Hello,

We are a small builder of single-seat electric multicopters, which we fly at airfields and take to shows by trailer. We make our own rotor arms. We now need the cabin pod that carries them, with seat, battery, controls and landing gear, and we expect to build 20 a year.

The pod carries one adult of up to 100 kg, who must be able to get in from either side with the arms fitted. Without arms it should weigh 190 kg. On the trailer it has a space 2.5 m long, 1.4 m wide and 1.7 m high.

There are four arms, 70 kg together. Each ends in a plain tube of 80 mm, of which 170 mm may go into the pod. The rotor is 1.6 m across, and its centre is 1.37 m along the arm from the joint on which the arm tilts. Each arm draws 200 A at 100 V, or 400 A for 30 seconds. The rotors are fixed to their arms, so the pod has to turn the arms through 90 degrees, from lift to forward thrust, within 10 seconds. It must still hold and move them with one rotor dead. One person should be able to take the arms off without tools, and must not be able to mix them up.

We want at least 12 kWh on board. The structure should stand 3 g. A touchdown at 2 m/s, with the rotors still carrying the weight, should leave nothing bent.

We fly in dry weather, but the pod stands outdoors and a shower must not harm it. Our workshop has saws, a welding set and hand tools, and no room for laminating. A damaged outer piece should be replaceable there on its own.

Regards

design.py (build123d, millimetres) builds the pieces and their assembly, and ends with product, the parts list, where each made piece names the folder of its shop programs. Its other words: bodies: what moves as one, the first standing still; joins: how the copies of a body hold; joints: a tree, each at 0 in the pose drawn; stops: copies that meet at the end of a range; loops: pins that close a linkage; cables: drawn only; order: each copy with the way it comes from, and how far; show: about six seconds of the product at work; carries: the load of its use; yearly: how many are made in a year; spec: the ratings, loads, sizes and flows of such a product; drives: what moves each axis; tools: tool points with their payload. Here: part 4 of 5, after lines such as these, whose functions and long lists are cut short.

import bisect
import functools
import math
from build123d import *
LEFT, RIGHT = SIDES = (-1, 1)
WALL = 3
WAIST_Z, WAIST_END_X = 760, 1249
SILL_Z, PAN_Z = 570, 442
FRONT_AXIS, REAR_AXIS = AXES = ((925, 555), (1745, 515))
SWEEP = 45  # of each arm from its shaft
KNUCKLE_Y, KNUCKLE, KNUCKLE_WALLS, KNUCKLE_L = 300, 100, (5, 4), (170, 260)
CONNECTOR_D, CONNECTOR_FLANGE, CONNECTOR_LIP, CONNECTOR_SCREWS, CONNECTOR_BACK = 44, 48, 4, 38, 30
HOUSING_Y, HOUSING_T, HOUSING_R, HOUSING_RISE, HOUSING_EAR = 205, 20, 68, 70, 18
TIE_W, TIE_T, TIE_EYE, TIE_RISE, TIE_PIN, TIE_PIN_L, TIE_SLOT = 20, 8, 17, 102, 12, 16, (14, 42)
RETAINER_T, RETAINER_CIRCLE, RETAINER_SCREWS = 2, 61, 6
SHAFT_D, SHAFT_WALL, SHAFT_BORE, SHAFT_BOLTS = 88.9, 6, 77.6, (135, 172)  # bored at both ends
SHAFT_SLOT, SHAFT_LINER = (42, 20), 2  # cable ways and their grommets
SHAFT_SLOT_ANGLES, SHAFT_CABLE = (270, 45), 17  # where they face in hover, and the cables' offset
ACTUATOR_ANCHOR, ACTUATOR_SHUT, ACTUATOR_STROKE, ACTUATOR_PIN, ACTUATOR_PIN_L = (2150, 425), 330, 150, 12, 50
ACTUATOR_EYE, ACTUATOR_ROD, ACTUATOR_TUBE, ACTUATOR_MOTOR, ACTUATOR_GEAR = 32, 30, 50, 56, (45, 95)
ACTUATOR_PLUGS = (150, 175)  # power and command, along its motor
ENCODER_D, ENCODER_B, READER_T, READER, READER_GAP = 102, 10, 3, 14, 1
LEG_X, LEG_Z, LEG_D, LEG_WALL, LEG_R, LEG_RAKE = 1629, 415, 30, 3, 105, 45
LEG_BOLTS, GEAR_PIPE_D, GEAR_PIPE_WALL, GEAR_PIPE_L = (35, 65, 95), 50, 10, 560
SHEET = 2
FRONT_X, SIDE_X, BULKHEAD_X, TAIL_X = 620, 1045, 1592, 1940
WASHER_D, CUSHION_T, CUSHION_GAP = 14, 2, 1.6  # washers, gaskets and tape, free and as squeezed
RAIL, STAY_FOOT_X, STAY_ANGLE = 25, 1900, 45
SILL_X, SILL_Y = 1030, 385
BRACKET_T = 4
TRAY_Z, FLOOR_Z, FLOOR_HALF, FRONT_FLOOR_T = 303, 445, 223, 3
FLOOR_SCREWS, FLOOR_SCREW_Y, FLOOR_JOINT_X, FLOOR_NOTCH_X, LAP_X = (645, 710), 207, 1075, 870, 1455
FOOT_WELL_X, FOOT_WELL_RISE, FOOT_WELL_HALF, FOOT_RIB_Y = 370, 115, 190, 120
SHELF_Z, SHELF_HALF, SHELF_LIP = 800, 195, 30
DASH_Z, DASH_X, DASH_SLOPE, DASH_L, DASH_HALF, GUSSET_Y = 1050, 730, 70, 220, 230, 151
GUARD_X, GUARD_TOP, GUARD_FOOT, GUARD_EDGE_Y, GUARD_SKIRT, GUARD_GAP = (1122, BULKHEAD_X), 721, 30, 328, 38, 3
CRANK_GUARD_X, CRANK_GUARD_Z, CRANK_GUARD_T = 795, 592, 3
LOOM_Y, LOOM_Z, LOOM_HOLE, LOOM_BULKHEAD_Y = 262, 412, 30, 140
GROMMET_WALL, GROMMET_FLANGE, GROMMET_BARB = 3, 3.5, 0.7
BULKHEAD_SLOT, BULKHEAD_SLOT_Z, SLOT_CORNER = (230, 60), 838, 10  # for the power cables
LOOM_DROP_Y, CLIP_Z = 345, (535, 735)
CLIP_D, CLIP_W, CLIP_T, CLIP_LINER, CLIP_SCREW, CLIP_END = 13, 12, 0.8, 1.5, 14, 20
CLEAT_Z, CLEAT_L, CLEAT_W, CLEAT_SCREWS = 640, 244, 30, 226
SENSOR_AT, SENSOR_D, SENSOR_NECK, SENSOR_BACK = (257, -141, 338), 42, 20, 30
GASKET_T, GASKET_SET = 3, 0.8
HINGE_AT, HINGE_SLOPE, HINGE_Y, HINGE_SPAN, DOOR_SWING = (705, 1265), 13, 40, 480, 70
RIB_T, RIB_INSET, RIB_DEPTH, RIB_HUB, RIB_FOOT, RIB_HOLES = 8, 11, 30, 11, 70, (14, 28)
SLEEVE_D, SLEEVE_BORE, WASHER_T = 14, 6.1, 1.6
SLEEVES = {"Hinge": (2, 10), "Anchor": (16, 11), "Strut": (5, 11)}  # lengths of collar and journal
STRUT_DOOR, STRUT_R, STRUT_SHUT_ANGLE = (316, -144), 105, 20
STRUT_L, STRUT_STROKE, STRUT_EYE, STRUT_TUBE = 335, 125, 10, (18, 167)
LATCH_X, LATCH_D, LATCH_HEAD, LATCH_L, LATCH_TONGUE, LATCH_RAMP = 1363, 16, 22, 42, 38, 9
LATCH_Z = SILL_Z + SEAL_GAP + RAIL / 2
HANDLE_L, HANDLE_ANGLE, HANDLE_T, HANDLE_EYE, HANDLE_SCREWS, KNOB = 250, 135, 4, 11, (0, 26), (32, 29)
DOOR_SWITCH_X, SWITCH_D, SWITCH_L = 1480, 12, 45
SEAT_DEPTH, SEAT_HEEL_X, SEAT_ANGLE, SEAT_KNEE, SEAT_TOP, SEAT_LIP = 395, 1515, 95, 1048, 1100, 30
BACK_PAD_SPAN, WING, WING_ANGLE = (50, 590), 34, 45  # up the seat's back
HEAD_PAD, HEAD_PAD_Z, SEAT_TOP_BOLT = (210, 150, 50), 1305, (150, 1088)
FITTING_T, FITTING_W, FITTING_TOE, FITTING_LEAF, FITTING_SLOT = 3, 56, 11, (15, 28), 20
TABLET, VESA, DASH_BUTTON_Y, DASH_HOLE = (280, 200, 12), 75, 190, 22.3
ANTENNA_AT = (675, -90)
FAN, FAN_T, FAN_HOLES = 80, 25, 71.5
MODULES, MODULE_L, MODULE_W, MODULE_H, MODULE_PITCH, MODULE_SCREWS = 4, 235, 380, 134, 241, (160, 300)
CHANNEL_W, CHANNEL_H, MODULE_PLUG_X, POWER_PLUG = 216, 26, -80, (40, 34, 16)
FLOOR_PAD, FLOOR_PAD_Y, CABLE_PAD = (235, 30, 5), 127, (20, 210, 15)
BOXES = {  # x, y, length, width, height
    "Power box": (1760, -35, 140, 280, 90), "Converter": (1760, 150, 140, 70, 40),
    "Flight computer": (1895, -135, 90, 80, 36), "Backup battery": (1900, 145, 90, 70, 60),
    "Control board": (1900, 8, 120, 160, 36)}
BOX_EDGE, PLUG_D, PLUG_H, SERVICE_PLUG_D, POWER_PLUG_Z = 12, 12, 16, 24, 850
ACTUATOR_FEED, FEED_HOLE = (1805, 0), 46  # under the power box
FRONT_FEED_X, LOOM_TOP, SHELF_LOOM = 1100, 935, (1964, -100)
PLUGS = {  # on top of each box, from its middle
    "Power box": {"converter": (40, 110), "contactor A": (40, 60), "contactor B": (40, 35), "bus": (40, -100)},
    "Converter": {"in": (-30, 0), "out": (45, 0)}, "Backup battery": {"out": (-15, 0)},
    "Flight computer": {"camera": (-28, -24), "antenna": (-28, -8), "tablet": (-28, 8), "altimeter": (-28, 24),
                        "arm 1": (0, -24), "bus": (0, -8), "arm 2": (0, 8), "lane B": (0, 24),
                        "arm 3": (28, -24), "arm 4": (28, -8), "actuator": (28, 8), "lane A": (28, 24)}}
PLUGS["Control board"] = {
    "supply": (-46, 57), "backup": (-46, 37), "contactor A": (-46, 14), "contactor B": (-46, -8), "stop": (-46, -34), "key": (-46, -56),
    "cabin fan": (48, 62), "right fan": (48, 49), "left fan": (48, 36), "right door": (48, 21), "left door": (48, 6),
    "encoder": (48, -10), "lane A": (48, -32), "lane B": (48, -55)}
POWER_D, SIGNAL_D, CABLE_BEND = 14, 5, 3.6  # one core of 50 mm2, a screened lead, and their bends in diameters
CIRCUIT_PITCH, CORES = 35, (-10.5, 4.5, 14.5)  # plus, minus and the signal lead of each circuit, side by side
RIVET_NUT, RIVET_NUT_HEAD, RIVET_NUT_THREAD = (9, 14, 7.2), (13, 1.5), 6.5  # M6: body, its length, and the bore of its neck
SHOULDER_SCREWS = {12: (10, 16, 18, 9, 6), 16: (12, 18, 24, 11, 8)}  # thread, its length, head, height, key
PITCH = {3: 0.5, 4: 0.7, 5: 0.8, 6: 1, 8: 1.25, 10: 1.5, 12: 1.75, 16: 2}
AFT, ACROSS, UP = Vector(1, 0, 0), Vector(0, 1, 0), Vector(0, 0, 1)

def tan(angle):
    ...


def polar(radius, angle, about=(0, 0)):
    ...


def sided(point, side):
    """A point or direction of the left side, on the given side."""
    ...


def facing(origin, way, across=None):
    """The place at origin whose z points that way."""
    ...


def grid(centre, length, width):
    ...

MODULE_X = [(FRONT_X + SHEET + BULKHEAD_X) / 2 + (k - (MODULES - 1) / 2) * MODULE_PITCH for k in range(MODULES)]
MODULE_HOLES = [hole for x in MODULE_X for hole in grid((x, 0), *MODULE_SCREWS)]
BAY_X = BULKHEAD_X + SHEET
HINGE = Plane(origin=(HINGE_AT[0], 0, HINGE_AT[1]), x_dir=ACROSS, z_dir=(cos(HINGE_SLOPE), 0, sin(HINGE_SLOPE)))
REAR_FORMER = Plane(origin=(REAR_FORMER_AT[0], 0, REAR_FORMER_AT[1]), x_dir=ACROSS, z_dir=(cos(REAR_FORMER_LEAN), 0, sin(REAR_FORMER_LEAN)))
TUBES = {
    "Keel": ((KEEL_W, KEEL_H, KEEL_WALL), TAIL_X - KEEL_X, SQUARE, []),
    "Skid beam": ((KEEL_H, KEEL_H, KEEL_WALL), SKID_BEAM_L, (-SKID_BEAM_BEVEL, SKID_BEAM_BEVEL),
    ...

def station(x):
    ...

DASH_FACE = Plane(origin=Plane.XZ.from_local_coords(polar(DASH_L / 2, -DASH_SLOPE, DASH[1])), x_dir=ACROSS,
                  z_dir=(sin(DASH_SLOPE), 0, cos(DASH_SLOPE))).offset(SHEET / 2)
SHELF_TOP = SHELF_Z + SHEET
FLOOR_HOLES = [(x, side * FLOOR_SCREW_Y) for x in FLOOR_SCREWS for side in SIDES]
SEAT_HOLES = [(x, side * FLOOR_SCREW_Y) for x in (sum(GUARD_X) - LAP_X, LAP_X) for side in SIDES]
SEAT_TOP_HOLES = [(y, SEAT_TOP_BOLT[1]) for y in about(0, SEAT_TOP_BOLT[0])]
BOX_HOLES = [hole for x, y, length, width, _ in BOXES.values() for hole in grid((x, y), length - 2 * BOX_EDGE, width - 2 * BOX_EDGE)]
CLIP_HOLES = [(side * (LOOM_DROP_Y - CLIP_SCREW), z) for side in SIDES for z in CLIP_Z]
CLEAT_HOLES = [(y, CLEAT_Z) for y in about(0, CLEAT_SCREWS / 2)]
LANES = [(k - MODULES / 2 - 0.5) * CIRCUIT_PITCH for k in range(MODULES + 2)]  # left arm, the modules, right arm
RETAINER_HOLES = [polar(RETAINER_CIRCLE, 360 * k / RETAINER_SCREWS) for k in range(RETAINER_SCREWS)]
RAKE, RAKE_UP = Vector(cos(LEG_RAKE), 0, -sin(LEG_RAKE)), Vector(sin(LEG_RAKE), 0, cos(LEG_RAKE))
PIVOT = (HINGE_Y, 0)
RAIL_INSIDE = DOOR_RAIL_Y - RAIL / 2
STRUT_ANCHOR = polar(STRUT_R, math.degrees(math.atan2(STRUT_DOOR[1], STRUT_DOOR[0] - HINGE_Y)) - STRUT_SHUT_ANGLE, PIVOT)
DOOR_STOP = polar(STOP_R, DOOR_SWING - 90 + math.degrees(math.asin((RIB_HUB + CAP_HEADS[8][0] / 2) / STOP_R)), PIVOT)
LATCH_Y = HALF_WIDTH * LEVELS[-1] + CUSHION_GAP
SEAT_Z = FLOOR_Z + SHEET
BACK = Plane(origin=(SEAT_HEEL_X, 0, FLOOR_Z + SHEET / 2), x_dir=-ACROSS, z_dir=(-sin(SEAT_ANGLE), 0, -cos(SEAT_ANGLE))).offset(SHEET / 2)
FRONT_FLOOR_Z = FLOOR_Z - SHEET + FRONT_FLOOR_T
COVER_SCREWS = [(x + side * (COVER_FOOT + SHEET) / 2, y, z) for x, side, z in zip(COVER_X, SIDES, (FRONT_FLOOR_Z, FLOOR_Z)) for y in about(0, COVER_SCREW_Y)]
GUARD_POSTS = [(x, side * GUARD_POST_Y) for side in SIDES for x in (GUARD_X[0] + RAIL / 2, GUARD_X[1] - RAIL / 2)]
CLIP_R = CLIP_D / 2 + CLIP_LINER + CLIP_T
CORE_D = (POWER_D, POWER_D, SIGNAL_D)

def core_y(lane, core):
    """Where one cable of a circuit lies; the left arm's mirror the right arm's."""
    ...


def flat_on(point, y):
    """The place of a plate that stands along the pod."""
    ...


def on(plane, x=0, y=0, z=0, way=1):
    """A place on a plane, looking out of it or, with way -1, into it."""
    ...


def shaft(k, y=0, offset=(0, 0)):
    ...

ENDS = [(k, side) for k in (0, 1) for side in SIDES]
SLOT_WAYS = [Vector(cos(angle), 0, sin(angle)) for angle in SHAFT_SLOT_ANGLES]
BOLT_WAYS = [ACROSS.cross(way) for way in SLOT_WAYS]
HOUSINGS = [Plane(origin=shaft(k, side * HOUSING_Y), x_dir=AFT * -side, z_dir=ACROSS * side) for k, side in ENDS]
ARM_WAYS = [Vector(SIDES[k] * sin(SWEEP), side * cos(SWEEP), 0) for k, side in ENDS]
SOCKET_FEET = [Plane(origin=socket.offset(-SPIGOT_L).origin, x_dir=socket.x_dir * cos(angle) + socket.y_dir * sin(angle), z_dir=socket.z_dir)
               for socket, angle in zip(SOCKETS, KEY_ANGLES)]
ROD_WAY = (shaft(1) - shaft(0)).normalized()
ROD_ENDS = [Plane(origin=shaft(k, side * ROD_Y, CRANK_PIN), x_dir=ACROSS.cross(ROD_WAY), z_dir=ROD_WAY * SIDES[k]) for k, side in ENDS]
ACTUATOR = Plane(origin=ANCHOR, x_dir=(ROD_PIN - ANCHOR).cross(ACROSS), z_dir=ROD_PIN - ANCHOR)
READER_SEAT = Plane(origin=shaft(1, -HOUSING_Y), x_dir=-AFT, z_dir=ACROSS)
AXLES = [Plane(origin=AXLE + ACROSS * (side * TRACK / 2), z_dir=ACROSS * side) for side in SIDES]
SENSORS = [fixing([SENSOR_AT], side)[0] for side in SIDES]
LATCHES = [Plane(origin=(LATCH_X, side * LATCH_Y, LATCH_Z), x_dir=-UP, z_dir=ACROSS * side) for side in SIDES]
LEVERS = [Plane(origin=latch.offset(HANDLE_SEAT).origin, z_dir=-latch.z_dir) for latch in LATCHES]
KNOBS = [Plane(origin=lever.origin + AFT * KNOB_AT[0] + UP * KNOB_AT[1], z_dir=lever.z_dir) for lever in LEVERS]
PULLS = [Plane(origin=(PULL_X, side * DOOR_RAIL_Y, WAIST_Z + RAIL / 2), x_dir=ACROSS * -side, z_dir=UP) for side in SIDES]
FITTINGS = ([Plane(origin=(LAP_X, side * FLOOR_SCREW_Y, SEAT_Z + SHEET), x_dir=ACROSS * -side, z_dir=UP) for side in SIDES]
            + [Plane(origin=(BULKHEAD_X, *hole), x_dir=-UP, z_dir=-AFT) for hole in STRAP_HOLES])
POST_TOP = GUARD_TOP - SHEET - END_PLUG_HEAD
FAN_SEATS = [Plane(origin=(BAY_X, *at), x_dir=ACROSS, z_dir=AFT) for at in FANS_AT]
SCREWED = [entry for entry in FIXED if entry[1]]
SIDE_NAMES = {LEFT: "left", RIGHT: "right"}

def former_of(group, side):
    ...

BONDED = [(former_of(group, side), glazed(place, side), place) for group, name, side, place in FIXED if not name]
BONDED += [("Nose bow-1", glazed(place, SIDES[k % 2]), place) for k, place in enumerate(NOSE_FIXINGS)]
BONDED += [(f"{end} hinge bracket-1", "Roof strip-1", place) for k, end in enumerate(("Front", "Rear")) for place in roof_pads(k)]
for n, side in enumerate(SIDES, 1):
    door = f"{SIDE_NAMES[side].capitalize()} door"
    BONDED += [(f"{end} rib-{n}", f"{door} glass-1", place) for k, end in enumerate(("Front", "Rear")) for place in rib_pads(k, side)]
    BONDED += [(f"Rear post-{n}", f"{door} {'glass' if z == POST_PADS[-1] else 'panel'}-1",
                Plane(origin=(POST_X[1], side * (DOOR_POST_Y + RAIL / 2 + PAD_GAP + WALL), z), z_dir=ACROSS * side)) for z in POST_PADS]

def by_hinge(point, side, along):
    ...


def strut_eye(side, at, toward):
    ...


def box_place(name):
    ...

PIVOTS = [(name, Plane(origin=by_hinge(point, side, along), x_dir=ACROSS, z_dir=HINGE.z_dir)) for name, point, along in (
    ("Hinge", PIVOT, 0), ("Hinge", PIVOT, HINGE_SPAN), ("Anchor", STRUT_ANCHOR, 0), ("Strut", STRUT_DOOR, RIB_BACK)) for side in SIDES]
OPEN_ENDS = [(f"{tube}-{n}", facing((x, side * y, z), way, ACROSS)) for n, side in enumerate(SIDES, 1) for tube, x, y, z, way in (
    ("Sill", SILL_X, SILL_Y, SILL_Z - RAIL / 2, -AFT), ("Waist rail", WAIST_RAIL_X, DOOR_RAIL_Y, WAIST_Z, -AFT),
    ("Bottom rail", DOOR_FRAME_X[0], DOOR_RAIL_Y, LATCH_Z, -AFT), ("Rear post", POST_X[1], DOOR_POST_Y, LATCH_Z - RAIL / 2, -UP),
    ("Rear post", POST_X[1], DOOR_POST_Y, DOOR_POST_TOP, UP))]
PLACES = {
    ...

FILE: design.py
    **{f"{kind} screw": [on(face, z=sum(SLEEVES[kind]) + WASHER_T) for name, face in PIVOTS if name == kind] for kind in SLEEVES},
    "Door stop": [on(HINGE, side * DOOR_STOP[0], DOOR_STOP[1], along) for along in (0, HINGE_SPAN) for side in SIDES],
    "Door stop nut": [on(HINGE, side * DOOR_STOP[0], DOOR_STOP[1], along - RIB_T, -1) for along in (0, HINGE_SPAN) for side in SIDES],
    "Door washer": [on(face, z=sum(SLEEVES[name])) for name, face in PIVOTS],
    "Door nut": [on(face, z=-RIB_T, way=-1) for _, face in PIVOTS],
    "Pull nut": [on(pull) for pull in PULLS],
    **{name: [on(pull, z=RIVET_NUT_HEAD[1] + 2 * SHEET) for pull in PULLS] for name in ("Door pull", "Pull screw")},
    "Gas strut tube": [strut_eye(side, STRUT_ANCHOR, STRUT_DOOR) for side in SIDES],
    "Gas strut rod": [strut_eye(side, STRUT_DOOR, STRUT_ANCHOR) for side in SIDES],
    "Latch": [on(latch) for latch in LATCHES],
    "Latch lever": [flat_on((LATCH_X, LATCH_Z), lever.offset(HANDLE_T / 2).origin.Y) for lever in LEVERS],
    "Lever screw": [facing(lever.offset(HANDLE_T).origin + UP * z, lever.z_dir) for lever in LEVERS for z in HANDLE_SCREWS],
    "Latch knob": [on(knob, z=HANDLE_T) for knob in KNOBS], "Knob screw": [on(knob, way=-1) for knob in KNOBS],
    "Latch nut": [on(latch, z=RAIL_INSIDE - LATCH_Y, way=-1) for latch in LATCHES],
    "Latch gasket": [on(latch, z=z) for latch in LATCHES for z in (RAIL_INSIDE + RAIL - LATCH_Y, -CUSHION_T)],
    "Door switch": [Location((DOOR_SWITCH_X, side * SILL_Y, SILL_Z)) for side in SIDES],
    "Stud nut": [facing((DOOR_SWITCH_X, side * SILL_Y, SILL_Z - RAIL), -UP) for side in SIDES] + [facing((*ANTENNA_AT, DASH_Z - SHEET), -UP)],

    "Floor": [Location((0, 0, FLOOR_Z - SHEET))],
    "Rod guard": [facing((sum(GUARD_X) / 2, 0, 0), UP, AFT * side) for side in SIDES],
    "Post plug": [Location((*at, POST_TOP)) for at in GUARD_POSTS],
    "Post screw": [Location((x, y, GUARD_TOP + CRANK_GUARD_T * (x < LAP_X))) for x, y in GUARD_POSTS],
    "Guard screw": [on(housing, *hole, -CRANK_GUARD_T, -1) for housing in HOUSINGS[:2] for hole in RETAINER_HOLES[1:3]],
    "Cover screw": [Location((x, y, z + SHEET)) for x, y, z in COVER_SCREWS],
    "Cover nut": [facing((x, y, FLOOR_Z - SHEET), -UP) for x, y, _ in COVER_SCREWS],
    "Floor pad": [Location((x, side * FLOOR_PAD_Y, TRAY_Z + SHEET + MODULE_H)) for x in MODULE_X for side in SIDES],
    "Cable pad": [facing((FRONT_FEED_X + CABLE_PAD[2], 0, FLOOR_Z - SHEET), -UP, AFT)],
    "Floor nut": [facing((*hole, FLOOR_Z - 2 * SHEET), -UP) for hole in FLOOR_HOLES] + [facing((BAY_X, *hole), AFT) for hole in SEAT_TOP_HOLES],
    "Floor screw": [Location((*hole, FRONT_FLOOR_Z)) for hole in FLOOR_HOLES] + [facing((BULKHEAD_X - SHEET, *hole), -AFT) for hole in SEAT_TOP_HOLES],
    "Harness fitting": [on(fitting) for fitting in FITTINGS],
    "Seat bolt": [Location((*hole, SEAT_Z + SHEET)) for hole in SEAT_HOLES[:2]] + [on(fitting, z=FITTING_T) for fitting in FITTINGS],
    "Seat cushion": [Location((SEAT_HEEL_X - SEAT_DEPTH / 2 - 5, 0, SEAT_Z))],
    "Back cushion": [on(BACK, y=sum(BACK_PAD_SPAN) / 2)], "Head cushion": [on(station(BULKHEAD_X), 0, HEAD_PAD_Z, way=-1)],
    "Tablet": [on(DASH_FACE)],
    "Tablet screw": [on(DASH_FACE, *hole, -SHEET, -1) for hole in grid((0, 0), VESA, VESA)],
    "Stop button": [on(DASH_FACE, -DASH_BUTTON_Y)], "Key switch": [on(DASH_FACE, DASH_BUTTON_Y)],
    "Stop nut": [on(DASH_FACE, -DASH_BUTTON_Y, 0, -SHEET, -1)], "Key nut": [on(DASH_FACE, DASH_BUTTON_Y, 0, -SHEET, -1)],
    "Stop contacts": [on(DASH_FACE, -DASH_BUTTON_Y, 0, -13, -1)], "Key contacts": [on(DASH_FACE, DASH_BUTTON_Y, 0, -13, -1)],
    "Antenna": [Location((*ANTENNA_AT, DASH_Z))],
    "Camera": [on(SENSORS[0], z=GASKET_T - GASKET_SET)], "Altimeter": [on(SENSORS[1], z=GASKET_T - GASKET_SET)],
    "Sensor gasket": [place for sensor in SENSORS for place in (on(sensor, z=-GASKET_SET), on(sensor, z=-WALL - GASKET_SET, way=-1))],
    "Sensor nut": [on(sensor, z=-WALL - GASKET_SET - GASKET_T, way=-1) for sensor in SENSORS],
    "Fan": [on(seat) for seat in FAN_SEATS],
    "Fan screw": [on(seat, *hole, -SHEET, -1) for seat in FAN_SEATS for hole in grid((0, 0), FAN_HOLES, FAN_HOLES)],

    "Battery module": [Location((x, 0, TRAY_Z + SHEET)) for x in MODULE_X],
    "Battery screw": [facing((*hole, TRAY_Z), -UP) for hole in MODULE_HOLES],
    **{name: box_place(name) for name in BOXES},
    "Box screw": [facing((*hole, SHELF_Z), -UP) for hole in BOX_HOLES],
    "Grommet": [facing((x, side * y, z), AFT) for x, y, z in ((FRONT_X, LOOM_Y, LOOM_Z), (SIDE_X, LOOM_Y, LOOM_Z), (BULKHEAD_X, LOOM_BULKHEAD_Y, LOOM_TOP))
                for side in SIDES] + [Location((*SHELF_LOOM, SHELF_Z))],
    "Bracket grommet": [facing((GUARD_X[0] - BRACKET_T, side * LOOM_Y, LOOM_Z), AFT) for side in SIDES],
    "Bulkhead grommet": [on(station(BULKHEAD_X), 0, BULKHEAD_SLOT_Z, SHEET, -1)],
    "Loom clip": [facing((BULKHEAD_X, side * LOOM_DROP_Y, z), -AFT, ACROSS * -side) for side in SIDES for z in CLIP_Z],
    "Clip screw": [on(station(BULKHEAD_X), *hole, -2 * CLIP_T, -1) for hole in CLIP_HOLES],
    "Cable cleat": [on(station(BULKHEAD_X), 0, CLEAT_Z, way=-1)],
    "Cleat screw": [on(station(BULKHEAD_X), *hole, -2 * POWER_D, -1) for hole in CLEAT_HOLES],
    "Clip nut": [on(station(BAY_X), *hole) for hole in CLIP_HOLES + CLEAT_HOLES],
}


# Cables

def xyz(vector):
    return [round(v, 4) + 0.0 for v in vector]


def laid(d, *runs):
    """A cable along runs of (body, corners), bent round each corner; from one run to the next it hangs in a free loop."""
    points = []
    for body, corners in runs:
        corners = [Vector(corner) for corner in corners]
        ways = [(b - a).normalized() for a, b in zip(corners, corners[1:])]
        points.append((body, corners[0], ways[0]))
        for corner, before, after in zip(corners[1:], ways, ways[1:]):
            run = CABLE_BEND * d * tan(before.get_angle(after) / 2)
            points += [(body, corner - before * run, before), (body, corner + after * run, after)]
        points.append((body, corners[-1], ways[-1]))
    return {"d": d, "finish": "orange rubber" if d == POWER_D else "black rubber", "through": [[body, xyz(at), xyz(way)] for body, at, way in points]}


CHANNEL_Z = TRAY_Z + SHEET + MODULE_H - CHANNEL_H + POWER_PLUG[2] / 2
RISER_X, POWER_PLUG_X = BULKHEAD_X - POWER_D, BOXES["Power box"][0] - BOXES["Power box"][2] / 2 - PLUG_H
OVER_BOXES, UNDER_SHELF, LEAD_RUN = LOOM_TOP - 2 * SIGNAL_D, SHELF_Z - 2 * SHELF_LIP, 8 * SIGNAL_D
SHAFTS = ("front shaft", "rear shaft")


def riser(y, start=POWER_PLUG_X):
    return [(start, y, POWER_PLUG_Z), (RISER_X, y, POWER_PLUG_Z), (RISER_X, y, CHANNEL_Z)]


def battery_cable(k, core):
    """Steps one lane to the left in each module, to pass the plug of the next."""
    corners = [(MODULE_X[k] + MODULE_PLUG_X + POWER_PLUG[0] / 2, core_y(LANES[-2], core), CHANNEL_Z)]
    for n, x in enumerate(MODULE_X[k:-1]):
        corners += [(x - 2 * POWER_D, core_y(LANES[-2 - n], core), CHANNEL_Z), (x + 7 * POWER_D, core_y(LANES[-3 - n], core), CHANNEL_Z)]
    return laid(CORE_D[core], ("frame", corners + riser(core_y(LANES[k + 1], core))[::-1]))


def arm_cable(n, core):
    """Loops into a slot of the cross tube, and runs past the cross bolts to the connector in the socket."""
    (k, side), signal = ENDS[n], core == 2
    y, start = core_y(side * LANES[-1], core), plug("Flight computer", f"arm {n + 1}")
    if k == 0:
        drop = POWER_PLUG_X - 5 * SIGNAL_D
        outside = [start, raised(start, OVER_BOXES), (drop, y, OVER_BOXES), *riser(y, drop)] if signal else riser(y)
        outside.append((FRONT_FEED_X, y, CHANNEL_Z))
    else:
        outside = under_shelf(start, n) + [(ACTUATOR_FEED[0] + LEAD_RUN, y, UNDER_SHELF)] if signal else []
        outside += [(REAR_AXIS[0], y, z) for z in ((UNDER_SHELF, UNDER_SHELF - LEAD_RUN) if signal else (SHELF_TOP - PLUG_H, SHELF_Z - SHELF_LIP))]
    deep, aside = SLOT_WAYS[k] * (SHAFT_CABLE if signal else -SHAFT_CABLE), BOLT_WAYS[k] * ((-1, 1, 0)[core] * (CORES[1] - CORES[0]) / 2)
    swept = [(deep / 2 + aside).rotate(Axis.Z, -side * SIDES[k] * angle) for angle in (SWEEP / 2, SWEEP)]
    inside = [shaft(k, y) + SLOT_WAYS[k] * (SHAFT_D / 2 + SHAFT_LINER), *(shaft(k, at) + deep + aside for at in (y, side * HOUSING_Y)),
              shaft(k, side * KNUCKLE_Y) + swept[0], SOCKET_FEET[n].offset(-CONNECTOR_BACK).origin + swept[1]]
    return laid(CORE_D[core], ("frame", outside), (SHAFTS[k], inside))


def plug(name, socket=None):
    """The top of a plug on a box; a name alone is that of a plug on the control board."""
    name, socket = (name, socket) if socket else ("Control board", name)
    x, y, _, _, height = BOXES[name]
    return Vector(x, y, SHELF_TOP + height + PLUG_H) + Vector(PLUGS[name][socket])


def raised(point, z):
    return Vector(Vector(point).X, Vector(point).Y, z)


def lead(start, z, rest):
    """A signal cable that rises from its plug to this height."""
    return laid(SIGNAL_D, ("frame", [start, raised(start, z), *rest]))


def patch(start, end, z):
    return lead(start, z, [raised(end, z), end])


def loom(start, side, lane, corners, branch):
    """Through the bulkhead, down behind the seat and forward beside the keel, as far as so many corners."""
    y, x = side * LOOM_DROP_Y, BULKHEAD_X - CLIP_R
    trunk = [(BAY_X + 60, side * LOOM_BULKHEAD_Y, LOOM_TOP), (x, side * LOOM_BULKHEAD_Y, LOOM_TOP), (x, y, WAIST_Z), (x, y, LOOM_Z),
             (LAP_X, side * LOOM_Y, LOOM_Z), (FRONT_X + 40, side * LOOM_Y, LOOM_Z), (FRONT_X + 40, side * LOOM_Y, SHELF_Z + 50)]
    a, b = polar((CLIP_D - SIGNAL_D) / 2, 90 * lane)
    offset = Vector(a, b, a)
    return lead(start, LOOM_TOP + offset.Z, [Vector(corner) + offset for corner in trunk[:corners]] + branch)


def into(place, depth):
    """The last two corners of a cable that comes to the back of a unit, so deep behind its seat."""
    return [Plane(place).offset(-depth - LEAD_RUN).origin, Plane(place).offset(-depth).origin]


def under_shelf(start, lane):
    """The corners from a plug down through the shelf's grommet, in one of its six lanes."""
    hole, top = polar(LOOM_HOLE / 2 - GROMMET_WALL - SIGNAL_D, 60 * lane, SHELF_LOOM), start.Z + 5 * SIGNAL_D if start.Y < SHELF_LOOM[1] else OVER_BOXES
    return [start, raised(start, top), raised(hole, top), raised(hole, UNDER_SHELF)]


def actuator_cable(k, corners):
    """Ends in a loop to one of the motor's plugs."""
    end = [ACTUATOR.from_local_coords((-1.5 * ACTUATOR_MOTOR - PLUG_H - out, 0, ACTUATOR_PLUGS[k])) for out in (SIGNAL_D, 0)]
    return laid(SIGNAL_D, ("frame", corners), ("actuator", end))


def pack_fan_cable(side, lane):
    hub = FAN_SEATS[1 + SIDES.index(side)].offset(FAN_T).origin
    drop = Vector(LEG_X + GEAR_PIPE_D / 2 + 2 * SIGNAL_D, hub.Y, hub.Z)
    along = [(x, hub.Y, UNDER_SHELF) for x in (ACTUATOR_FEED[0] + LEAD_RUN, drop.X)]
    return laid(SIGNAL_D, ("frame", [*under_shelf(plug(f"{SIDE_NAMES[side]} fan"), lane), *along, drop, hub]))


READER_TOP = READER_SEAT.from_local_coords((0, ENCODER_D / 2 + READER_GAP + READER, READER_T + READER / 2))
FAN_FOOT = FAN_SEATS[0].from_local_coords((0, -FAN / 2, FAN_T / 2))
SENSOR_LEADS = [[(FOOT_WELL_X + 60, side * LOOM_Y, LOOM_Z), *into(PLACES[name][0], SENSOR_BACK)] for side, name in zip(SIDES, ("Camera", "Altimeter"))]
SWITCH_LEADS = [[(BULKHEAD_X - CLIP_R, side * LOOM_DROP_Y, SILL_Z - SWITCH_L - LEAD_RUN), *into(place, SWITCH_L)] for side, place in zip(SIDES, PLACES["Door switch"])]


# Order of assembly

def copies(name, *numbers):
    return [f"{name}-{n}" for n in numbers or range(1, len(PLACES[name]) + 1)]


def put(names, *moves):
    """One step for each copy; the moves lead from its place outward."""
    names = [names] if isinstance(names, str) else names
    way = {"path": [xyz(Vector(move)) for move in moves]} if moves else {}
    return [{"put": name.split(" + "), **way} for name in names]


def screwed(name, *numbers, travel=30, way_in=()):
    """Puts copies in along their own axes."""
    numbers = numbers or range(1, len(PLACES[name]) + 1)
    return [step for n in numbers for step in put(f"{name}-{n}", Plane(PLACES[name][n - 1]).z_dir * travel, *way_in)]


def group(name, steps, *moves):
    return [{"group": name, "steps": steps}, *put("@" + name, *moves)]


def block_of(n, size):
    """The numbers of the nth block of so many copies."""
    return range((n - 1) * size + 1, n * size + 1)


def with_nuts(copy, *moves, more=()):
    """A former takes its clinch nuts before it is welded in."""
    nuts = [n for n, (kind, _, side, _) in enumerate(SCREWED, 1) if former_of(kind, side) == copy]
    return group(copy[:-2].lower(), put(copy) + screwed("Panel nut", *nuts, travel=6) + list(more), *moves)


def pads_under(panel_copy):
    return screwed("Bond pad", *[n for n, (_, over, _) in enumerate(BONDED, 1) if over == panel_copy], travel=15)


def skin_step(name, side, way, fittings=()):
    copy = f"{SIDE_NAMES[side].capitalize()} {name.lower()}-1"
    screws = [n for n, entry in enumerate(SCREWED, 1) if entry[1:3] == (name, side)]
    steps = pads_under(copy) if any(over == copy for _, over, _ in BONDED) else []
    if not screws:
        return steps + put(copy, sided(way, side))
    steps += screwed("Panel spacer", *screws, travel=15)
    steps += group(copy[:-2].lower(), put(copy) + fittings, sided(way, side)) if fittings else put(copy, sided(way, side))
    return steps + screwed("Panel washer", *screws, travel=15) + screwed("Panel screw", *screws)


OUT = {LEFT: ACROSS * -900, RIGHT: ACROSS * 900}
SIDED = [(n, side, SIDE_NAMES[side].capitalize()) for n, side in enumerate(SIDES, 1)]


def cage_steps():
    steps = put("Keel-1") + put(["Rear beam-1", "Tail boom-1", "Rear beam-2", "Keel-2"], OUT[RIGHT])
    steps += with_nuts("Bulkhead-1", AFT * -1200, more=screwed("Floor nut", 5, 6, travel=10) + screwed("Clip nut", travel=10))
    for n, side, _ in SIDED:
        steps += group(f"rear pad {n}", put(f"Rear pad-{n}") + screwed("Rear bush", *block_of(n, 2), travel=80), AFT * 20, UP * 1200)
    steps += put("Gear pipe-1", OUT[LEFT]) + with_nuts("Tail former-1", AFT * 300) + put(copies("Anchor lug"), UP * 100)
    steps += screwed("Anchor bush", 1, 2, 3, 4, travel=80)
    steps += group("tray", put("Battery tray-1") + screwed("Floor nut", 1, 2, 3, 4, travel=10), UP * 300, OUT[LEFT])
    steps += with_nuts("Front former-1", AFT * -300)
    steps += group("nose", put("Skid beam-1") + put("Nose bow-1", OUT[LEFT]) + put(copies("Skid socket"), UP * -200) + put(copies("Foot rib"), UP * 200)
                   + put("Foot well-1", UP * 20, OUT[LEFT]), AFT * -200)
    for n, side, name in SIDED:
        pedestal = put(f"Front pad-{n}") + screwed("Front bush", *block_of(n, 2), travel=60) + put(copies("Pad strut", *block_of(n, 2)), OUT[side])
        steps += group(f"pedestal {n}", pedestal, OUT[side])
        steps += with_nuts(f"{name} keel bracket-1", UP * -200) + with_nuts(f"{name} side former-1", OUT[side]) + put(f"Sill bracket-{n}", OUT[side])
        steps += put(f"Sill-{n}", ACROSS * (10 * side), UP * 20, OUT[side]) + put(copies("Guard post", *block_of(n, 2)), UP * 50, OUT[side])
        steps += put(f"Hoop post-{n}", AFT * 800)
    steps += group("harness bar", put("Harness bar-1") + screwed("Anchor bush", 5, 6, travel=80), AFT * 800)
    steps += put("Roll hoop-1", AFT * 800) + put("Roof link-1", AFT * 800)
    steps += put("Shelf-1", AFT * 800) + put(copies("Stay"), AFT * 400)
    steps += with_nuts("Rear former-1", REAR_FORMER.z_dir * 600) + put("Roof fork-1", UP * 400) + put("Spine-1", OUT[LEFT])
    steps += put(["Front hinge bracket-1", "Rear hinge bracket-1"], HINGE.y_dir * 300)
    return steps + group("dash", put("Dash-1") + put(copies("Dash gusset"), (-200, 0, -200)), AFT * 20, OUT[LEFT])


def shaft_end_steps(n):
    """The knuckle is welded up first, with its socket; its bearing is closed in the housing and pressed on."""
    (k, side), end = ENDS[n - 1], ("Front", "Rear")[(n - 1) // 2]
    out, arm, m = ACROSS * side, ARM_WAYS[n - 1], (n - 1) % 2 + 1
    steps = put(f"Trunnion-{n}") + put([f"Crank cheek-{n}", f"Knuckle plate-{n}"], out * 100) + put(f"{end} knuckle-{m}", arm * 100)
    steps += (put(f"Yoke-{m}", AFT * -100) + put(f"Knuckle end-{m}", arm * 100)) * k
    steps += group(f"socket {n}", put(f"Arm socket-{n}") + put(f"Connector plate-{n}", arm * -30), arm * 200) + put(f"Key pin-{n}", arm * 200)
    unit = put(f"Bearing housing-{n}") + put(f"Bearing outer ring-{n} + Bearing inner ring-{n}", out * 40) + put(f"Bearing retainer-{n}", out * 40)
    steps += group(f"bearing {n}", unit + screwed("Retainer screw", *block_of(n, RETAINER_SCREWS)), out * -150)
    return steps + put(copies("Crush sleeve", *block_of(n, 2)), BOLT_WAYS[k] * 150)


def shaft_steps():
    """Each shaft is built on the bench, and lowered on to its dowel sleeves.

    The rear tube with its levers, and the front ends with their knuckles, are heat-treated to T6 after welding and then machined.
    """
    steps = put("Actuator housing-1 + Actuator rod-1", UP * 42, ACROSS * 70, UP * -20, AFT * 700) + screwed("Actuator pin", 2, travel=70) + screwed("Actuator nut", 2)
    steps += screwed("Dowel sleeve", travel=20)
    for k in (0, 1):
        whole = put(f"Cross tube-{k + 1}") + (put(copies("Tilt lever"), OUT[RIGHT]) + put("Encoder ring-1", OUT[LEFT])) * k
        for n in block_of(k + 1, 2):
            reader = (screwed("Encoder reader", travel=150) + screwed("Reader screw")) * (n == 3)
            whole += group(f"shaft end {n}", shaft_end_steps(n) + reader, OUT[ENDS[n - 1][1]])
            whole += screwed("Shaft bolt", *block_of(n, 2), travel=115) + screwed("Shaft nut", *block_of(n, 2)) + screwed("Shaft grommet", n)
        steps += group(SHAFTS[k], whole, UP * (135, 90)[k], OUT[LEFT]) + screwed("Housing bolt", *block_of(k + 1, 4), travel=70)
    return steps + screwed("Actuator pin", 1, travel=70) + screwed("Actuator nut", 1)


def rod_end_steps(end):
    return group(f"rod end {end}", put(f"Rod end body-{end} + Rod end ball-{end}") + screwed("Jam nut", end, travel=-45), ROD_ENDS[end - 1].z_dir * (50 if end > 2 else -50))


def crank_pin_steps(end):
    way_in = [UP * 100, OUT[ENDS[end - 1][1]]]
    steps = put(copies("Rod spacer", *block_of(end, 2)), UP * 50) + screwed("Crank pin", end, travel=80, way_in=way_in)
    return steps + screwed("Crank washer", end, travel=20) + screwed("Crank nut", end, travel=20)


def push_rod_steps():
    """Each rod is screwed on to its front rod end until its rear one meets the crank."""
    steps = []
    for n, side, _ in SIDED:
        steps += rod_end_steps(n) + crank_pin_steps(n)
        steps += put(f"Tie strap-{n}", ROD_WAY * -200, UP * 150, OUT[side]) + screwed("Tie pin", n, n + 2, travel=35)
        steps += group(f"push rod {n}", put(f"Push rod-{n}") + rod_end_steps(n + 2), ROD_WAY * 32, UP * 38, ROD_WAY * -322, UP * 92, OUT[side])
        steps += crank_pin_steps(n + 2)
    return steps


def battery_steps():
    steps = []
    for n in (1, 2, 4, 3):
        slide = [AFT * (MODULE_X[2] - MODULE_X[n - 1])] * (n != 3)
        steps += group(f"module {n}", put(f"Battery module-{n}") + screwed("Floor pad", *block_of(n, 2)), *slide, UP * 430, OUT[LEFT])
    return steps + screwed("Battery screw", travel=90)


def electric_steps():
    steps = screwed("Grommet", travel=10) + screwed("Bracket grommet", travel=10) + screwed("Bulkhead grommet", travel=10)
    steps += put(["Control board-1", "Flight computer-1", "Backup battery-1"], UP * 20, (-150, 0, 100), OUT[LEFT])
    steps += put(["Converter-1", "Power box-1"], UP * 20, OUT[LEFT])
    steps += screwed("Box screw") + screwed("Fan") + screwed("Fan screw", *block_of(1, 4))
    steps += screwed("Fan screw", *block_of(2, 4), *block_of(3, 4), way_in=[AFT * -170, UP * 430, OUT[LEFT]])
    for name in ("Tablet", "Tablet screw", "Stop button", "Stop nut", "Stop contacts", "Key switch", "Key nut", "Key contacts", "Antenna"):
        steps += screwed(name)
    steps += screwed("Door switch", travel=60) + screwed("Stud nut", 1, 2) + screwed("Stud nut", 3, travel=70, way_in=[AFT * -900])
    return steps + screwed("Loom clip") + screwed("Clip screw")


def floor_steps():
    steps = group("front floor", put("Front floor-1") + screwed("Cover nut", 1, 2), UP * 10, AFT * -225, UP * 330, AFT * 300, OUT[LEFT])
    steps += group("rear floor", put("Rear floor-1") + screwed("Cover nut", 3, 4) + screwed("Cable pad"), UP * 60, AFT * -45, UP * 260, OUT[LEFT])
    steps += screwed("Floor screw", 1, 2, 3, 4, way_in=[UP * 330, AFT * 400, OUT[LEFT]])
    return steps + screwed("Cable cleat") + screwed("Cleat screw", travel=60)


def cabin_steps():
    seat = put("Seat shell-1") + screwed("Seat cushion") + screwed("Back cushion")
    steps = group("seat", seat, UP * 100, AFT * -60, UP * 176, OUT[LEFT]) + screwed("Floor screw", 5, 6) + screwed("Head cushion") + screwed("Post plug")
    for n, side, name in SIDED:
        steps += put(f"Rod guard-{n}", AFT * -3, UP * 40, AFT * -99, UP * 240, OUT[side]) + put(f"{name} crank guard-1", UP * 100, AFT * 60, UP * 60, OUT[side])
    steps += screwed("Guard screw") + screwed("Post screw") + put(" + ".join(["Harness-1", *copies("Harness fitting")]), (-100, 0, 100))
    return steps + screwed("Seat bolt", travel=45) + put("Shaft cover-1", UP * 290, OUT[LEFT]) + screwed("Cover screw")


def gear_steps():
    steps = put("Skid-1", UP * -300) + screwed("Skid bolt", travel=70) + screwed("Gear nut", 7, 8)
    for n, side, name in SIDED:
        shoe = put(f"Wheel shoe-{n}") + put(copies("Wheel cheek", *block_of(n, 2)) + [f"Wheel hood-{n}"], RAKE_UP * 200)
        shoe += put(f"Wheel-{n} + Wheel sleeve-{n}", RAKE * 150) + screwed("Axle bolt", n, travel=80) + screwed("Axle nut", n)
        leg_steps = put(f"{name} leg-1") + group(f"shoe {n}", shoe, RAKE * 60, ACROSS * (200 * side)) + screwed("Shoe bolt", *block_of(n, 2), travel=70)
        bolts = block_of(n, len(LEG_BOLTS))
        steps += group(f"leg {n}", leg_steps + screwed("Shoe nut", *block_of(n, 2)), OUT[side])
        steps += screwed("Gear bolt", *bolts, travel=132, way_in=[AFT * 24, OUT[side]]) + screwed("Gear nut", *bolts, way_in=[AFT * 195, UP * 340, OUT[side]])
    return steps


def plugs_of(n):
    """The numbers of the end plugs of one side: the sill's, then the door's."""
    return block_of(n, len(OPEN_ENDS) // 2)


def pivot_steps(name, copy, number, way_in=()):
    return screwed("Door washer", number, travel=10) + screwed(f"{name} screw", copy, travel=55, way_in=way_in) + screwed("Door nut", number)


def door_steps(n, side, name):
    # The gas strut is hooked on with the door swung past its stops, which go in last; here the door is shut
    sill_plug, *plugs = plugs_of(n)
    frame = put(f"Waist rail-{n}") + put(f"Rear post-{n}", AFT * 100) + put(f"Front post-{n}", UP * -100) + put(f"Bottom rail-{n}", UP * -100)
    frame += put(f"Front rib-{n}", -OUT[side]) + put(f"Top rail-{n}", HINGE.z_dir * 100) + put(f"Rear rib-{n}", -OUT[side])
    frame += put(copies("Hinge bushing", n, n + 2), HINGE.z_dir * -30) + put(copies("Hinge sleeve", n, n + 2), HINGE.z_dir * -30)
    frame += screwed("Pull nut", n) + put(f"Door pull-{n}", -OUT[side]) + screwed("Pull screw", n)
    frame += screwed("End plug", *plugs) + screwed("Door tape", *block_of(n, 3)) + screwed("Latch gasket", 2 * n - 1)
    for panel_name in ("glass", "panel"):
        frame += pads_under(f"{name} door {panel_name}-1") + put(f"{name} door {panel_name}-1", OUT[side])
    frame += screwed("Latch gasket", 2 * n) + put(f"Latch barrel-{n} + Latch spindle-{n}", OUT[side]) + screwed("Latch nut", n)
    frame += put([f"Latch tongue-{n}", f"Latch lever-{n}"], -OUT[side]) + screwed("Lever screw", *block_of(n, 2)) + screwed("Latch knob", n)
    frame += screwed("Knob screw", n, travel=15)
    frame += put([f"Strut sleeve-{n}", f"Gas strut tube-{n} + Gas strut rod-{n}"], HINGE.z_dir * 60)
    frame += pivot_steps("Strut", n, 6 + n) + put(f"Anchor sleeve-{n}", HINGE.z_dir * -30)
    steps = screwed("End plug", sill_plug, travel=15) + put(f"Door seal-{n}", UP * 30) + group(f"door {n}", frame, UP * 30, OUT[side])
    steps += pivot_steps("Hinge", n, n) + pivot_steps("Hinge", n + 2, n + 2) + pivot_steps("Anchor", n, 4 + n, [UP * -80, AFT * -900])
    from_above = {"travel": 60, "way_in": [ACROSS * (-HINGE_Y * side), UP * 200]}
    return steps + screwed("Door stop", n, n + 2, **from_above) + screwed("Door stop nut", n, n + 2, **from_above)


def skin_steps():
    steps = [step for side in SIDES for step in skin_step("Belly pan", side, (0, -600, 0))] + gear_steps()
    for n, side, name in SIDED:
        sensor = screwed("Sensor gasket", 2 * n - 1) + screwed(("Camera", "Altimeter")[n - 1], travel=50) + screwed("Sensor gasket", 2 * n) + screwed("Sensor nut", n)
        steps += skin_step("Lower shell", side, (-200, -600, 0), sensor) + skin_step("Rear cowl", side, (500, -500, 0))
    return steps


def canopy_steps():
    steps = [step for entry in SIDED for step in door_steps(*entry)]
    for _, side, name in SIDED:
        steps += skin_step("Crown", side, (0, -600, 0)) + [{"put": [f"{name} glazing bead-1"], "in_place": "poured"}] + skin_step("Windscreen", side, (0, -600, 0))
    return steps + pads_under("Roof strip-1") + put("Roof strip-1", UP * 200)


def socket_steps():
    """Each connector is crimped to its cables outside the socket, and drawn back in with them."""
    steps = screwed("Arm connector", travel=250) + screwed("Connector screw", travel=200)
    return steps + put([f"Lock pin-{n} + Lock pin handle-{n}" for n in range(1, 5)], UP * -130) + screwed("Socket cap")


# Joins

def joined(kind, *pairs):
    return [[a, b, kind] for a, b in pairs]


def cage_welds():
    """TIG throughout."""
    pairs = [("Battery tray-1", "Bulkhead-1"), ("Battery tray-1", "Front former-1"),
             ("Roll hoop-1", "Bulkhead-1"), ("Roll hoop-1", "Harness bar-1"), ("Harness bar-1", "Bulkhead-1"), ("Roof link-1", "Roll hoop-1"),
             ("Roof link-1", "Rear former-1"), ("Shelf-1", "Bulkhead-1"), ("Shelf-1", "Rear former-1"), ("Roof fork-1", "Bulkhead-1"),
             ("Spine-1", "Roof fork-1"), ("Spine-1", "Front former-1"), ("Front hinge bracket-1", "Spine-1"), ("Rear hinge bracket-1", "Spine-1"),
             ("Dash-1", "Front former-1"), ("Nose bow-1", "Front former-1"), ("Nose bow-1", "Skid beam-1"), ("Foot well-1", "Front former-1"),
             ("Foot well-1", "Nose bow-1")]
    for n, _, name in SIDED:
        pairs += [(f"Keel-{n}", other) for other in (f"Rear beam-{n}", "Skid beam-1", "Bulkhead-1", "Front former-1", "Tail former-1", "Battery tray-1",
                                                     f"Rear pad-{n}", f"Stay-{n}", f"{name} keel bracket-1", f"{name} side former-1",
                                                     f"Sill bracket-{n}", *copies("Anchor bush", n, n + 2))]
        pairs += [(f"Skid socket-{n}", "Skid beam-1"), (f"Anchor lug-{n}", "Tail boom-1"), (f"Rear pad-{n}", "Gear pipe-1"),
                  (f"Sill-{n}", "Bulkhead-1"), (f"Sill-{n}", f"{name} side former-1"), (f"Sill-{n}", f"Sill bracket-{n}"), (f"Stay-{n}", "Rear former-1"),
                  (f"Dash gusset-{n}", "Dash-1"), (f"Dash gusset-{n}", "Front former-1"), (f"Anchor bush-{n + 4}", "Harness bar-1")]
        pairs += [(f"Rear beam-{n}", other) for other in ("Tail boom-1", "Tail former-1")]
        pairs += [(f"Hoop post-{n}", other) for other in (f"Rear pad-{n}", "Bulkhead-1", "Harness bar-1")]
        pairs += [(f"Foot rib-{n}", other) for other in ("Skid beam-1", "Foot well-1", "Front former-1")]
        pairs += zip(copies("Guard post", *block_of(n, 2)), (f"Sill bracket-{n}", "Bulkhead-1"))
        for m in block_of(n, 2):
            pairs += [(f"Pad strut-{m}", f"Keel-{n}"), (f"Pad strut-{m}", f"Front pad-{n}"), (f"Front bush-{m}", f"Front pad-{n}"), (f"Rear bush-{m}", f"Rear pad-{n}")]
    return joined("weld", *pairs)


def other_joins():
    joins = []
    for n in range(1, 5):
        knuckle_copy = f"{('Front', 'Rear')[(n - 1) // 2]} knuckle-{(n - 1) % 2 + 1}"
        joins += joined("weld", (f"Crank cheek-{n}", f"Trunnion-{n}"), (f"Knuckle plate-{n}", f"Trunnion-{n}"), (knuckle_copy, f"Knuckle plate-{n}"),
                        (f"Arm socket-{n}", knuckle_copy if n < 3 else f"Knuckle end-{n - 2}"), (f"Connector plate-{n}", f"Arm socket-{n}"))
        joins += joined("press", (f"Bearing inner ring-{n}", f"Trunnion-{n}"), (f"Key pin-{n}", f"Connector plate-{n}"),
                        (f"Post plug-{n}", f"Guard post-{n}"), (f"Cover nut-{n}", "Front floor-1" if n < 3 else "Rear floor-1"))
        joins += joined("snap", (f"Shaft grommet-{n}", f"Cross tube-{(n + 1) // 2}"))
        joins += joined("glue", *[(sleeve, f"Trunnion-{n}") for sleeve in copies("Crush sleeve", *block_of(n, 2))])  # retaining compound
        joins += joined("snap", (f"Lock pin-{n}", f"Arm socket-{n}"))  # its balls lock, and only its button lets them go
    for n, _, name in SIDED:
        joins += joined("weld", (f"Yoke-{n}", f"Knuckle plate-{n + 2}"), (f"Knuckle end-{n}", f"Rear knuckle-{n}"), (f"Tilt lever-{n}", "Cross tube-2"),
                        (f"Rear post-{n}", f"Waist rail-{n}"), (f"Rear post-{n}", f"Bottom rail-{n}"), (f"Front post-{n}", f"Waist rail-{n}"),
                        (f"Front post-{n}", f"Bottom rail-{n}"), *[(f"{end} rib-{n}", f"{rail} rail-{n}") for end in ("Front", "Rear") for rail in ("Top", "Waist")],
                        *[(cheek, other) for cheek in copies("Wheel cheek", *block_of(n, 2)) for other in (f"Wheel shoe-{n}", f"Wheel hood-{n}")])
        joins += joined("glue", *[(f"{name} glazing bead-1", other) for other in ("Nose bow-1", "Front former-1", f"{name} windscreen-1")])
        joins += joined("press", (f"Hinge bushing-{n}", f"Front rib-{n}"), (f"Hinge bushing-{n + 2}", f"Rear rib-{n}"), (f"Socket cap-{n}", f"Arm socket-{n}"))
        joins += joined("crimp", (f"Pull nut-{n}", f"Waist rail-{n}"))
        first, second, low = copies("Door tape", *block_of(n, 3))
        joins += joined("glue", (f"Door seal-{n}", f"Sill-{n}"), (first, f"Waist rail-{n}"), (second, f"Waist rail-{n}"), (low, f"Bottom rail-{n}"),
                        (first, f"{name} door glass-1"), *[(tape, f"{name} door panel-1") for tape in (first, second, low)])
    joins += joined("press", *[(f"Panel nut-{n}", former_of(kind, side)) for n, (kind, _, side, _) in enumerate(SCREWED, 1)])
    joins += joined("press", *zip(copies("Floor nut"), ["Battery tray-1"] * len(FLOOR_HOLES) + ["Bulkhead-1"] * 2))
    joins += joined("press", *[(nut_copy, "Bulkhead-1") for nut_copy in copies("Clip nut")], *zip(copies("End plug"), [tube for tube, _ in OPEN_ENDS]))
    # The pads under the rear cowls keep their outer liner, so that the cowls come off with their screws
    joins += joined("glue", *[(f"Bond pad-{n}", other) for n, entry in enumerate(BONDED, 1) for other in entry[:2] if "rear cowl" not in other])
    joins += joined("glue", *[(f"Floor pad-{m}", f"Battery module-{n}") for n in range(1, MODULES + 1) for m in block_of(n, 2)])
    joins += joined("glue", ("Encoder ring-1", "Cross tube-2"), ("Seat cushion-1", "Seat shell-1"), ("Back cushion-1", "Seat shell-1"),
                    ("Head cushion-1", "Bulkhead-1"), ("Cable pad-1", "Rear floor-1"))
    walls = ["Front former-1"] * 2 + both("side former-1") + ["Bulkhead-1"] * 2 + ["Shelf-1"]
    return joins + joined("snap", *zip(copies("Grommet"), walls), ("Bulkhead grommet-1", "Bulkhead-1"), *zip(copies("Bracket grommet"), copies("Sill bracket")))


# Bodies and joints

def shaft_body(k):
    ends, end = block_of(k + 1, 2), ("Front", "Rear")[k]
    body = [f"Cross tube-{k + 1}", *copies(f"{end} knuckle")]
    for name, each in (("Trunnion", 1), ("Bearing inner ring", 1), ("Knuckle plate", 1), ("Crank cheek", 1), ("Arm socket", 1), ("Arm connector", 1),
                       ("Connector plate", 1), ("Key pin", 1), ("Lock pin", 1), ("Lock pin handle", 1), ("Rod end ball", 1), ("Crank pin", 1), ("Crank washer", 1),
                       ("Crank nut", 1), ("Rod spacer", 2), ("Crush sleeve", 2), ("Shaft bolt", 2), ("Shaft nut", 2), ("Shaft grommet", 1), ("Connector screw", 4)):
        body += [copy for n in ends for copy in copies(name, *block_of(n, each))]
    return body + (copies("Socket cap"), copies("Yoke") + copies("Knuckle end") + copies("Tilt lever") + ["Encoder ring-1", "Actuator pin-1", "Actuator nut-1"])[k]


def side_bodies(n, side, name):
    own = [f"{name} door glass-1", f"{name} door panel-1"]
    door = own + [f"{piece}-{n}" for piece in ("Front rib", "Rear rib", "Top rail", "Waist rail", "Bottom rail", "Front post", "Rear post",
                                               "Latch barrel", "Latch nut", "Strut sleeve", "Strut screw", "Pull nut", "Door pull", "Pull screw")]
    door += copies("Hinge bushing", n, n + 2) + copies("Door tape", *block_of(n, 3)) + copies("Latch gasket", *block_of(n, 2))
    door += copies("Door washer", 6 + n) + copies("Door nut", 6 + n) + copies("End plug", *plugs_of(n)[1:])
    door += [f"Bond pad-{m}" for m, entry in enumerate(BONDED, 1) if entry[1] in own]
    bodies = {"push rod": [f"Push rod-{n}", *copies("Rod end body", n, n + 2), *copies("Jam nut", n, n + 2)], "door": door,
              "latch": [f"Latch {part}-{n}" for part in ("spindle", "tongue", "lever", "knob")] + [f"Knob screw-{n}", *copies("Lever screw", *block_of(n, 2))],
              "strut tube": [f"Gas strut tube-{n}"], "strut rod": [f"Gas strut rod-{n}"], "wheel": [f"Wheel-{n}"]}
    return {f"{SIDE_NAMES[side]} {body}": members for body, members in bodies.items()}


def hinge(name, on_body, moves, at, axis, **more):
    return {"name": name, "type": "hinge", "on": on_body, "moves": moves, "at": xyz(at), "axis": xyz(axis), **more}


def side_joints(n, side, _):
    s, tube = SIDE_NAMES[side], Plane(PLACES["Gas strut tube"][n - 1])
    shut = math.dist(STRUT_ANCHOR, STRUT_DOOR)
    return [hinge(f"{s} push rod", "rear shaft", f"{s} push rod", ROD_ENDS[n + 1].origin, ACROSS),
            hinge(f"{s} door", "frame", f"{s} door", by_hinge(PIVOT, side, 0), HINGE.z_dir * side, range=[0, DOOR_SWING], after={f"{s} latch": 90},
                  holds_by=[f"Gas strut tube-{n}", f"Gas strut rod-{n}"]),
            hinge(f"{s} latch", f"{s} door", f"{s} latch", LATCHES[n - 1].origin, ACROSS, range=[0, 90], holds_by=[f"Latch barrel-{n}", f"Latch spindle-{n}"]),
            hinge(f"{s} strut", "frame", f"{s} strut tube", tube.origin, HINGE.z_dir),
            {"name": f"{s} strut stroke", "type": "slide", "on": f"{s} strut tube", "moves": f"{s} strut rod", "at": xyz(tube.origin),
             "axis": xyz(tube.x_dir), "range": [round(STRUT_L - STRUT_STROKE - shut), round(STRUT_L - shut)]},
            hinge(f"{s} wheel", "frame", f"{s} wheel", AXLES[n - 1].origin, ACROSS)]


def side_loops(n, side, _):
    s = SIDE_NAMES[side]
    return [{"between": [f"{s} push rod", "front shaft"], "at": xyz(ROD_ENDS[n - 1].origin), "axis": xyz(ACROSS)},
            {"between": [f"{s} strut rod", f"{s} door"], "at": xyz(PLACES["Gas strut rod"][n - 1].position), "axis": xyz(HINGE.z_dir)}]


# Pieces

def made(material, finish, *names):
    return {name: {"folder": name.lower().replace(" ", "_"), "material": material, "finish": finish} for name in names}


def both(*names):
    return [f"{side} {name}" for name in names for side in ("Left", "Right")]


def unit(bought, material, finish, grams, *threads):
    return {"bought": bought, "material": material, "finish": finish, "grams": grams, **({"threads": list(threads)} if threads else {})}


def thread(male, d, start, end, at=(0, 0), pitch=None):
    return {"male": male, "d": d, "pitch": pitch or PITCH[d], "from": [*at, start], "to": [*at, end]}


def shoulder(d, length, grams):
    size, thread_l = SHOULDER_SCREWS[d][:2]
    return unit(f"socket shoulder screw {d} x {length}, thread M{size} x {thread_l}, 12.9", "alloy steel 12.9", "blackened steel", grams, thread(True, size, 0, -thread_l))


def cased(name, bought, finish, grams):
    _, _, length, width, _ = BOXES[name]
    return {name: unit(bought, "aluminium", finish, grams, *[thread(False, 5, 0, 12, at) for at in grid((0, 0), length - 2 * BOX_EDGE, width - 2 * BOX_EDGE)])}


BAR, FOLDING, STAINLESS, STEEL = "aluminium 6061-T6", "aluminium 5052-H32", "stainless steel 304", "alloy steel 42CrMo4"
STRONG, BLACK = "aluminium 7075-T6", "#1c1c1e paint"
BEARING = "self-aligning airframe torque tube bearing KP49BS, 77.8 x 108 x 13.5, full complement, sealed"
ROD_END = "maintenance-free rod end, ISO 12240-4, male M16, bore 16"
LINEAR_ACTUATOR = "ball screw servo actuator 100 V 8 A, 20 kN, 20 mm/s, stroke 150, IP66, with drive, spring-applied brake and end stops"
GAS_STRUT = f"gas strut 300 N, rod 8, tube 18, eye to eye {STRUT_L}, stroke {STRUT_STROKE}"
LATCH = f"quarter-turn latch M{LATCH_D} x {LATCH_L} with detents and wing knob, its tongue tapped for an inside lever"
WHEEL = "polyurethane wheel 100 x 40 on an aluminium rim, ball-bearing, with sleeve 10 x 45, 400 kg"
CONNECTOR = "high-voltage flange receptacle 44, blind-mating, 2 poles 150 V 200 A (400 A for 30 s) with 4 signal pins, touch-safe"
HARNESS = "four-point harness with rotary buckle and sewn-in end fittings for M10"
SEALANT = "polyurethane glazing adhesive with primer, laid as a bead"
LOCK_PIN = "quick-release pin with locking balls, 16 x 100, T handle"
ENCODER = "absolute magnetic ring encoder, bore 90, 5 V, PWM output, IP67"
STOP = "latching mushroom stop button for a 22 mm hole, 2 NC, 24 V 10 A"
KEY = "key-operated master switch for a 22 mm hole, 1 NO, 24 V 10 A"
PIECES = {
    **made("acrylic", "#2a2e36 plastic", *both("windscreen", "door glass"), "Roof strip"),
    **made("ASA", "#dcdcd8 plastic", *both("door panel", "lower shell", "rear cowl")),
    **made("ASA", "#8f949a plastic", *both("crown")),
    **made("ASA", "#343634 plastic", *both("belly pan")),
    **made(BAR, "aluminium", *[name for name in TUBES if name not in ("Front knuckle", "Wheel shoe")], "Roll hoop", "Roof fork", "Front bush", "Rear bush",
           "Anchor bush", "Anchor lug", "Sill bracket", "Front hinge bracket", "Rear hinge bracket", "Trunnion", "Bearing housing", "Knuckle plate",
           "Crank cheek", "Knuckle end", "Connector plate", "Tilt lever", "Rod spacer", "Front rib", "Rear rib", "Latch lever"),
    **made(STAINLESS, "stainless steel", "Push rod"),
    **made(STRONG, "aluminium", "Tie strap"),
    **made(STEEL, "zinc steel", "Hinge sleeve", "Anchor sleeve", "Strut sleeve"),
    **made(STEEL, BLACK, *both("leg")),

    **made(FOLDING, "aluminium", "Front former", *both("side former", "keel bracket"), "Bulkhead", "Rear former", "Tail former", "Nose bow", "Battery tray",
           "Foot well", "Foot rib", "Shelf", "Dash", "Dash gusset", "Bearing retainer", "Yoke", "Front floor", "Rear floor"),
    **made(BAR, BLACK, "Front knuckle", "Arm socket", "Skid", "Wheel shoe", "Wheel cheek"),
    **made(FOLDING, BLACK, "Wheel hood", "Seat shell", "Rod guard", *both("crank guard"), "Shaft cover"),
    # Screws without a nylon-insert nut are set with medium thread locker
    **{name: {"bought": size} for name, size in {
        "Retainer screw": "ISO7380 M5x10", "Reader screw": "ISO7380 M5x10", "Box screw": "ISO7380 M5x10", "Tablet screw": "ISO7380 M4x8",
        "Fan screw": "ISO7380 M4x8", "Floor screw": "ISO7380 M6x16", "Battery screw": "ISO7380 M6x16",
        "Housing bolt": "ISO4762 M10x60", "Shaft bolt": "ISO4762 M10x100", "Skid bolt": "ISO4762 M8x60", "Gear bolt": "ISO4762 M8x65", "Hinge screw": "ISO4762 M6x30",
        "Anchor screw": "ISO4762 M6x45", "Strut screw": "ISO4762 M6x35", "Door washer": "ISO7089 M6", "Guard screw": "ISO7380 M5x10",
        "Clip screw": "ISO7380 M5x8", "Cleat screw": "ISO4762 M5x35", "Clip nut": "CLINCH M5", "Shaft nut": "DIN1587 M10",
        "Door stop": "ISO4762 M8x20", "Door stop nut": "ISO7040 M8", "Seat bolt": "ISO7380 M10x35", "Post screw": "ISO7380 M6x16",
        "Cover screw": "ISO7380 M5x8", "Cover nut": "CLINCH M5", "Connector screw": "ISO4762 M4x12", "Key pin": "ISO2338 8x50",
        "Lever screw": "ISO7380 M5x12", "Knob screw": "ISO7380 M6x12", "Pull screw": "ISO7380 M6x20",
        "Crank nut": "ISO7040 M12", "Actuator nut": "ISO7040 M10", "Gear nut": "ISO7040 M8", "Door nut": "ISO7040 M6",
        "Jam nut": "ISO4035 M16", "Crank washer": "ISO7089 M12", "Panel nut": "CLINCH M5", "Floor nut": "CLINCH M6"}.items()},
    # Panel screws have a nylon patch instead, since thread locker cracks ASA
    **{name: {"bought": size, "finish": "blackened steel"} for name, size in {
        "Panel screw": "ISO7380 M5x16", "Shoe bolt": "ISO7380 M8x65", "Shoe nut": "ISO7040 M8", "Axle bolt": "ISO7380 M10x70", "Axle nut": "ISO7040 M10"}.items()},
    "Crank pin": shoulder(16, 50, 128), "Actuator pin": shoulder(ACTUATOR_PIN, ACTUATOR_PIN_L, 70), "Tie pin": shoulder(TIE_PIN, TIE_PIN_L, 40),
    "Dowel sleeve": unit("hardened dowel sleeve 13 x 10.5 x 16", "steel", "ground steel", 6),
    "Bearing outer ring": unit(BEARING, "bearing steel", "ground steel", 253),
    "Bearing inner ring": unit(BEARING, "bearing steel", "ground steel", 110),
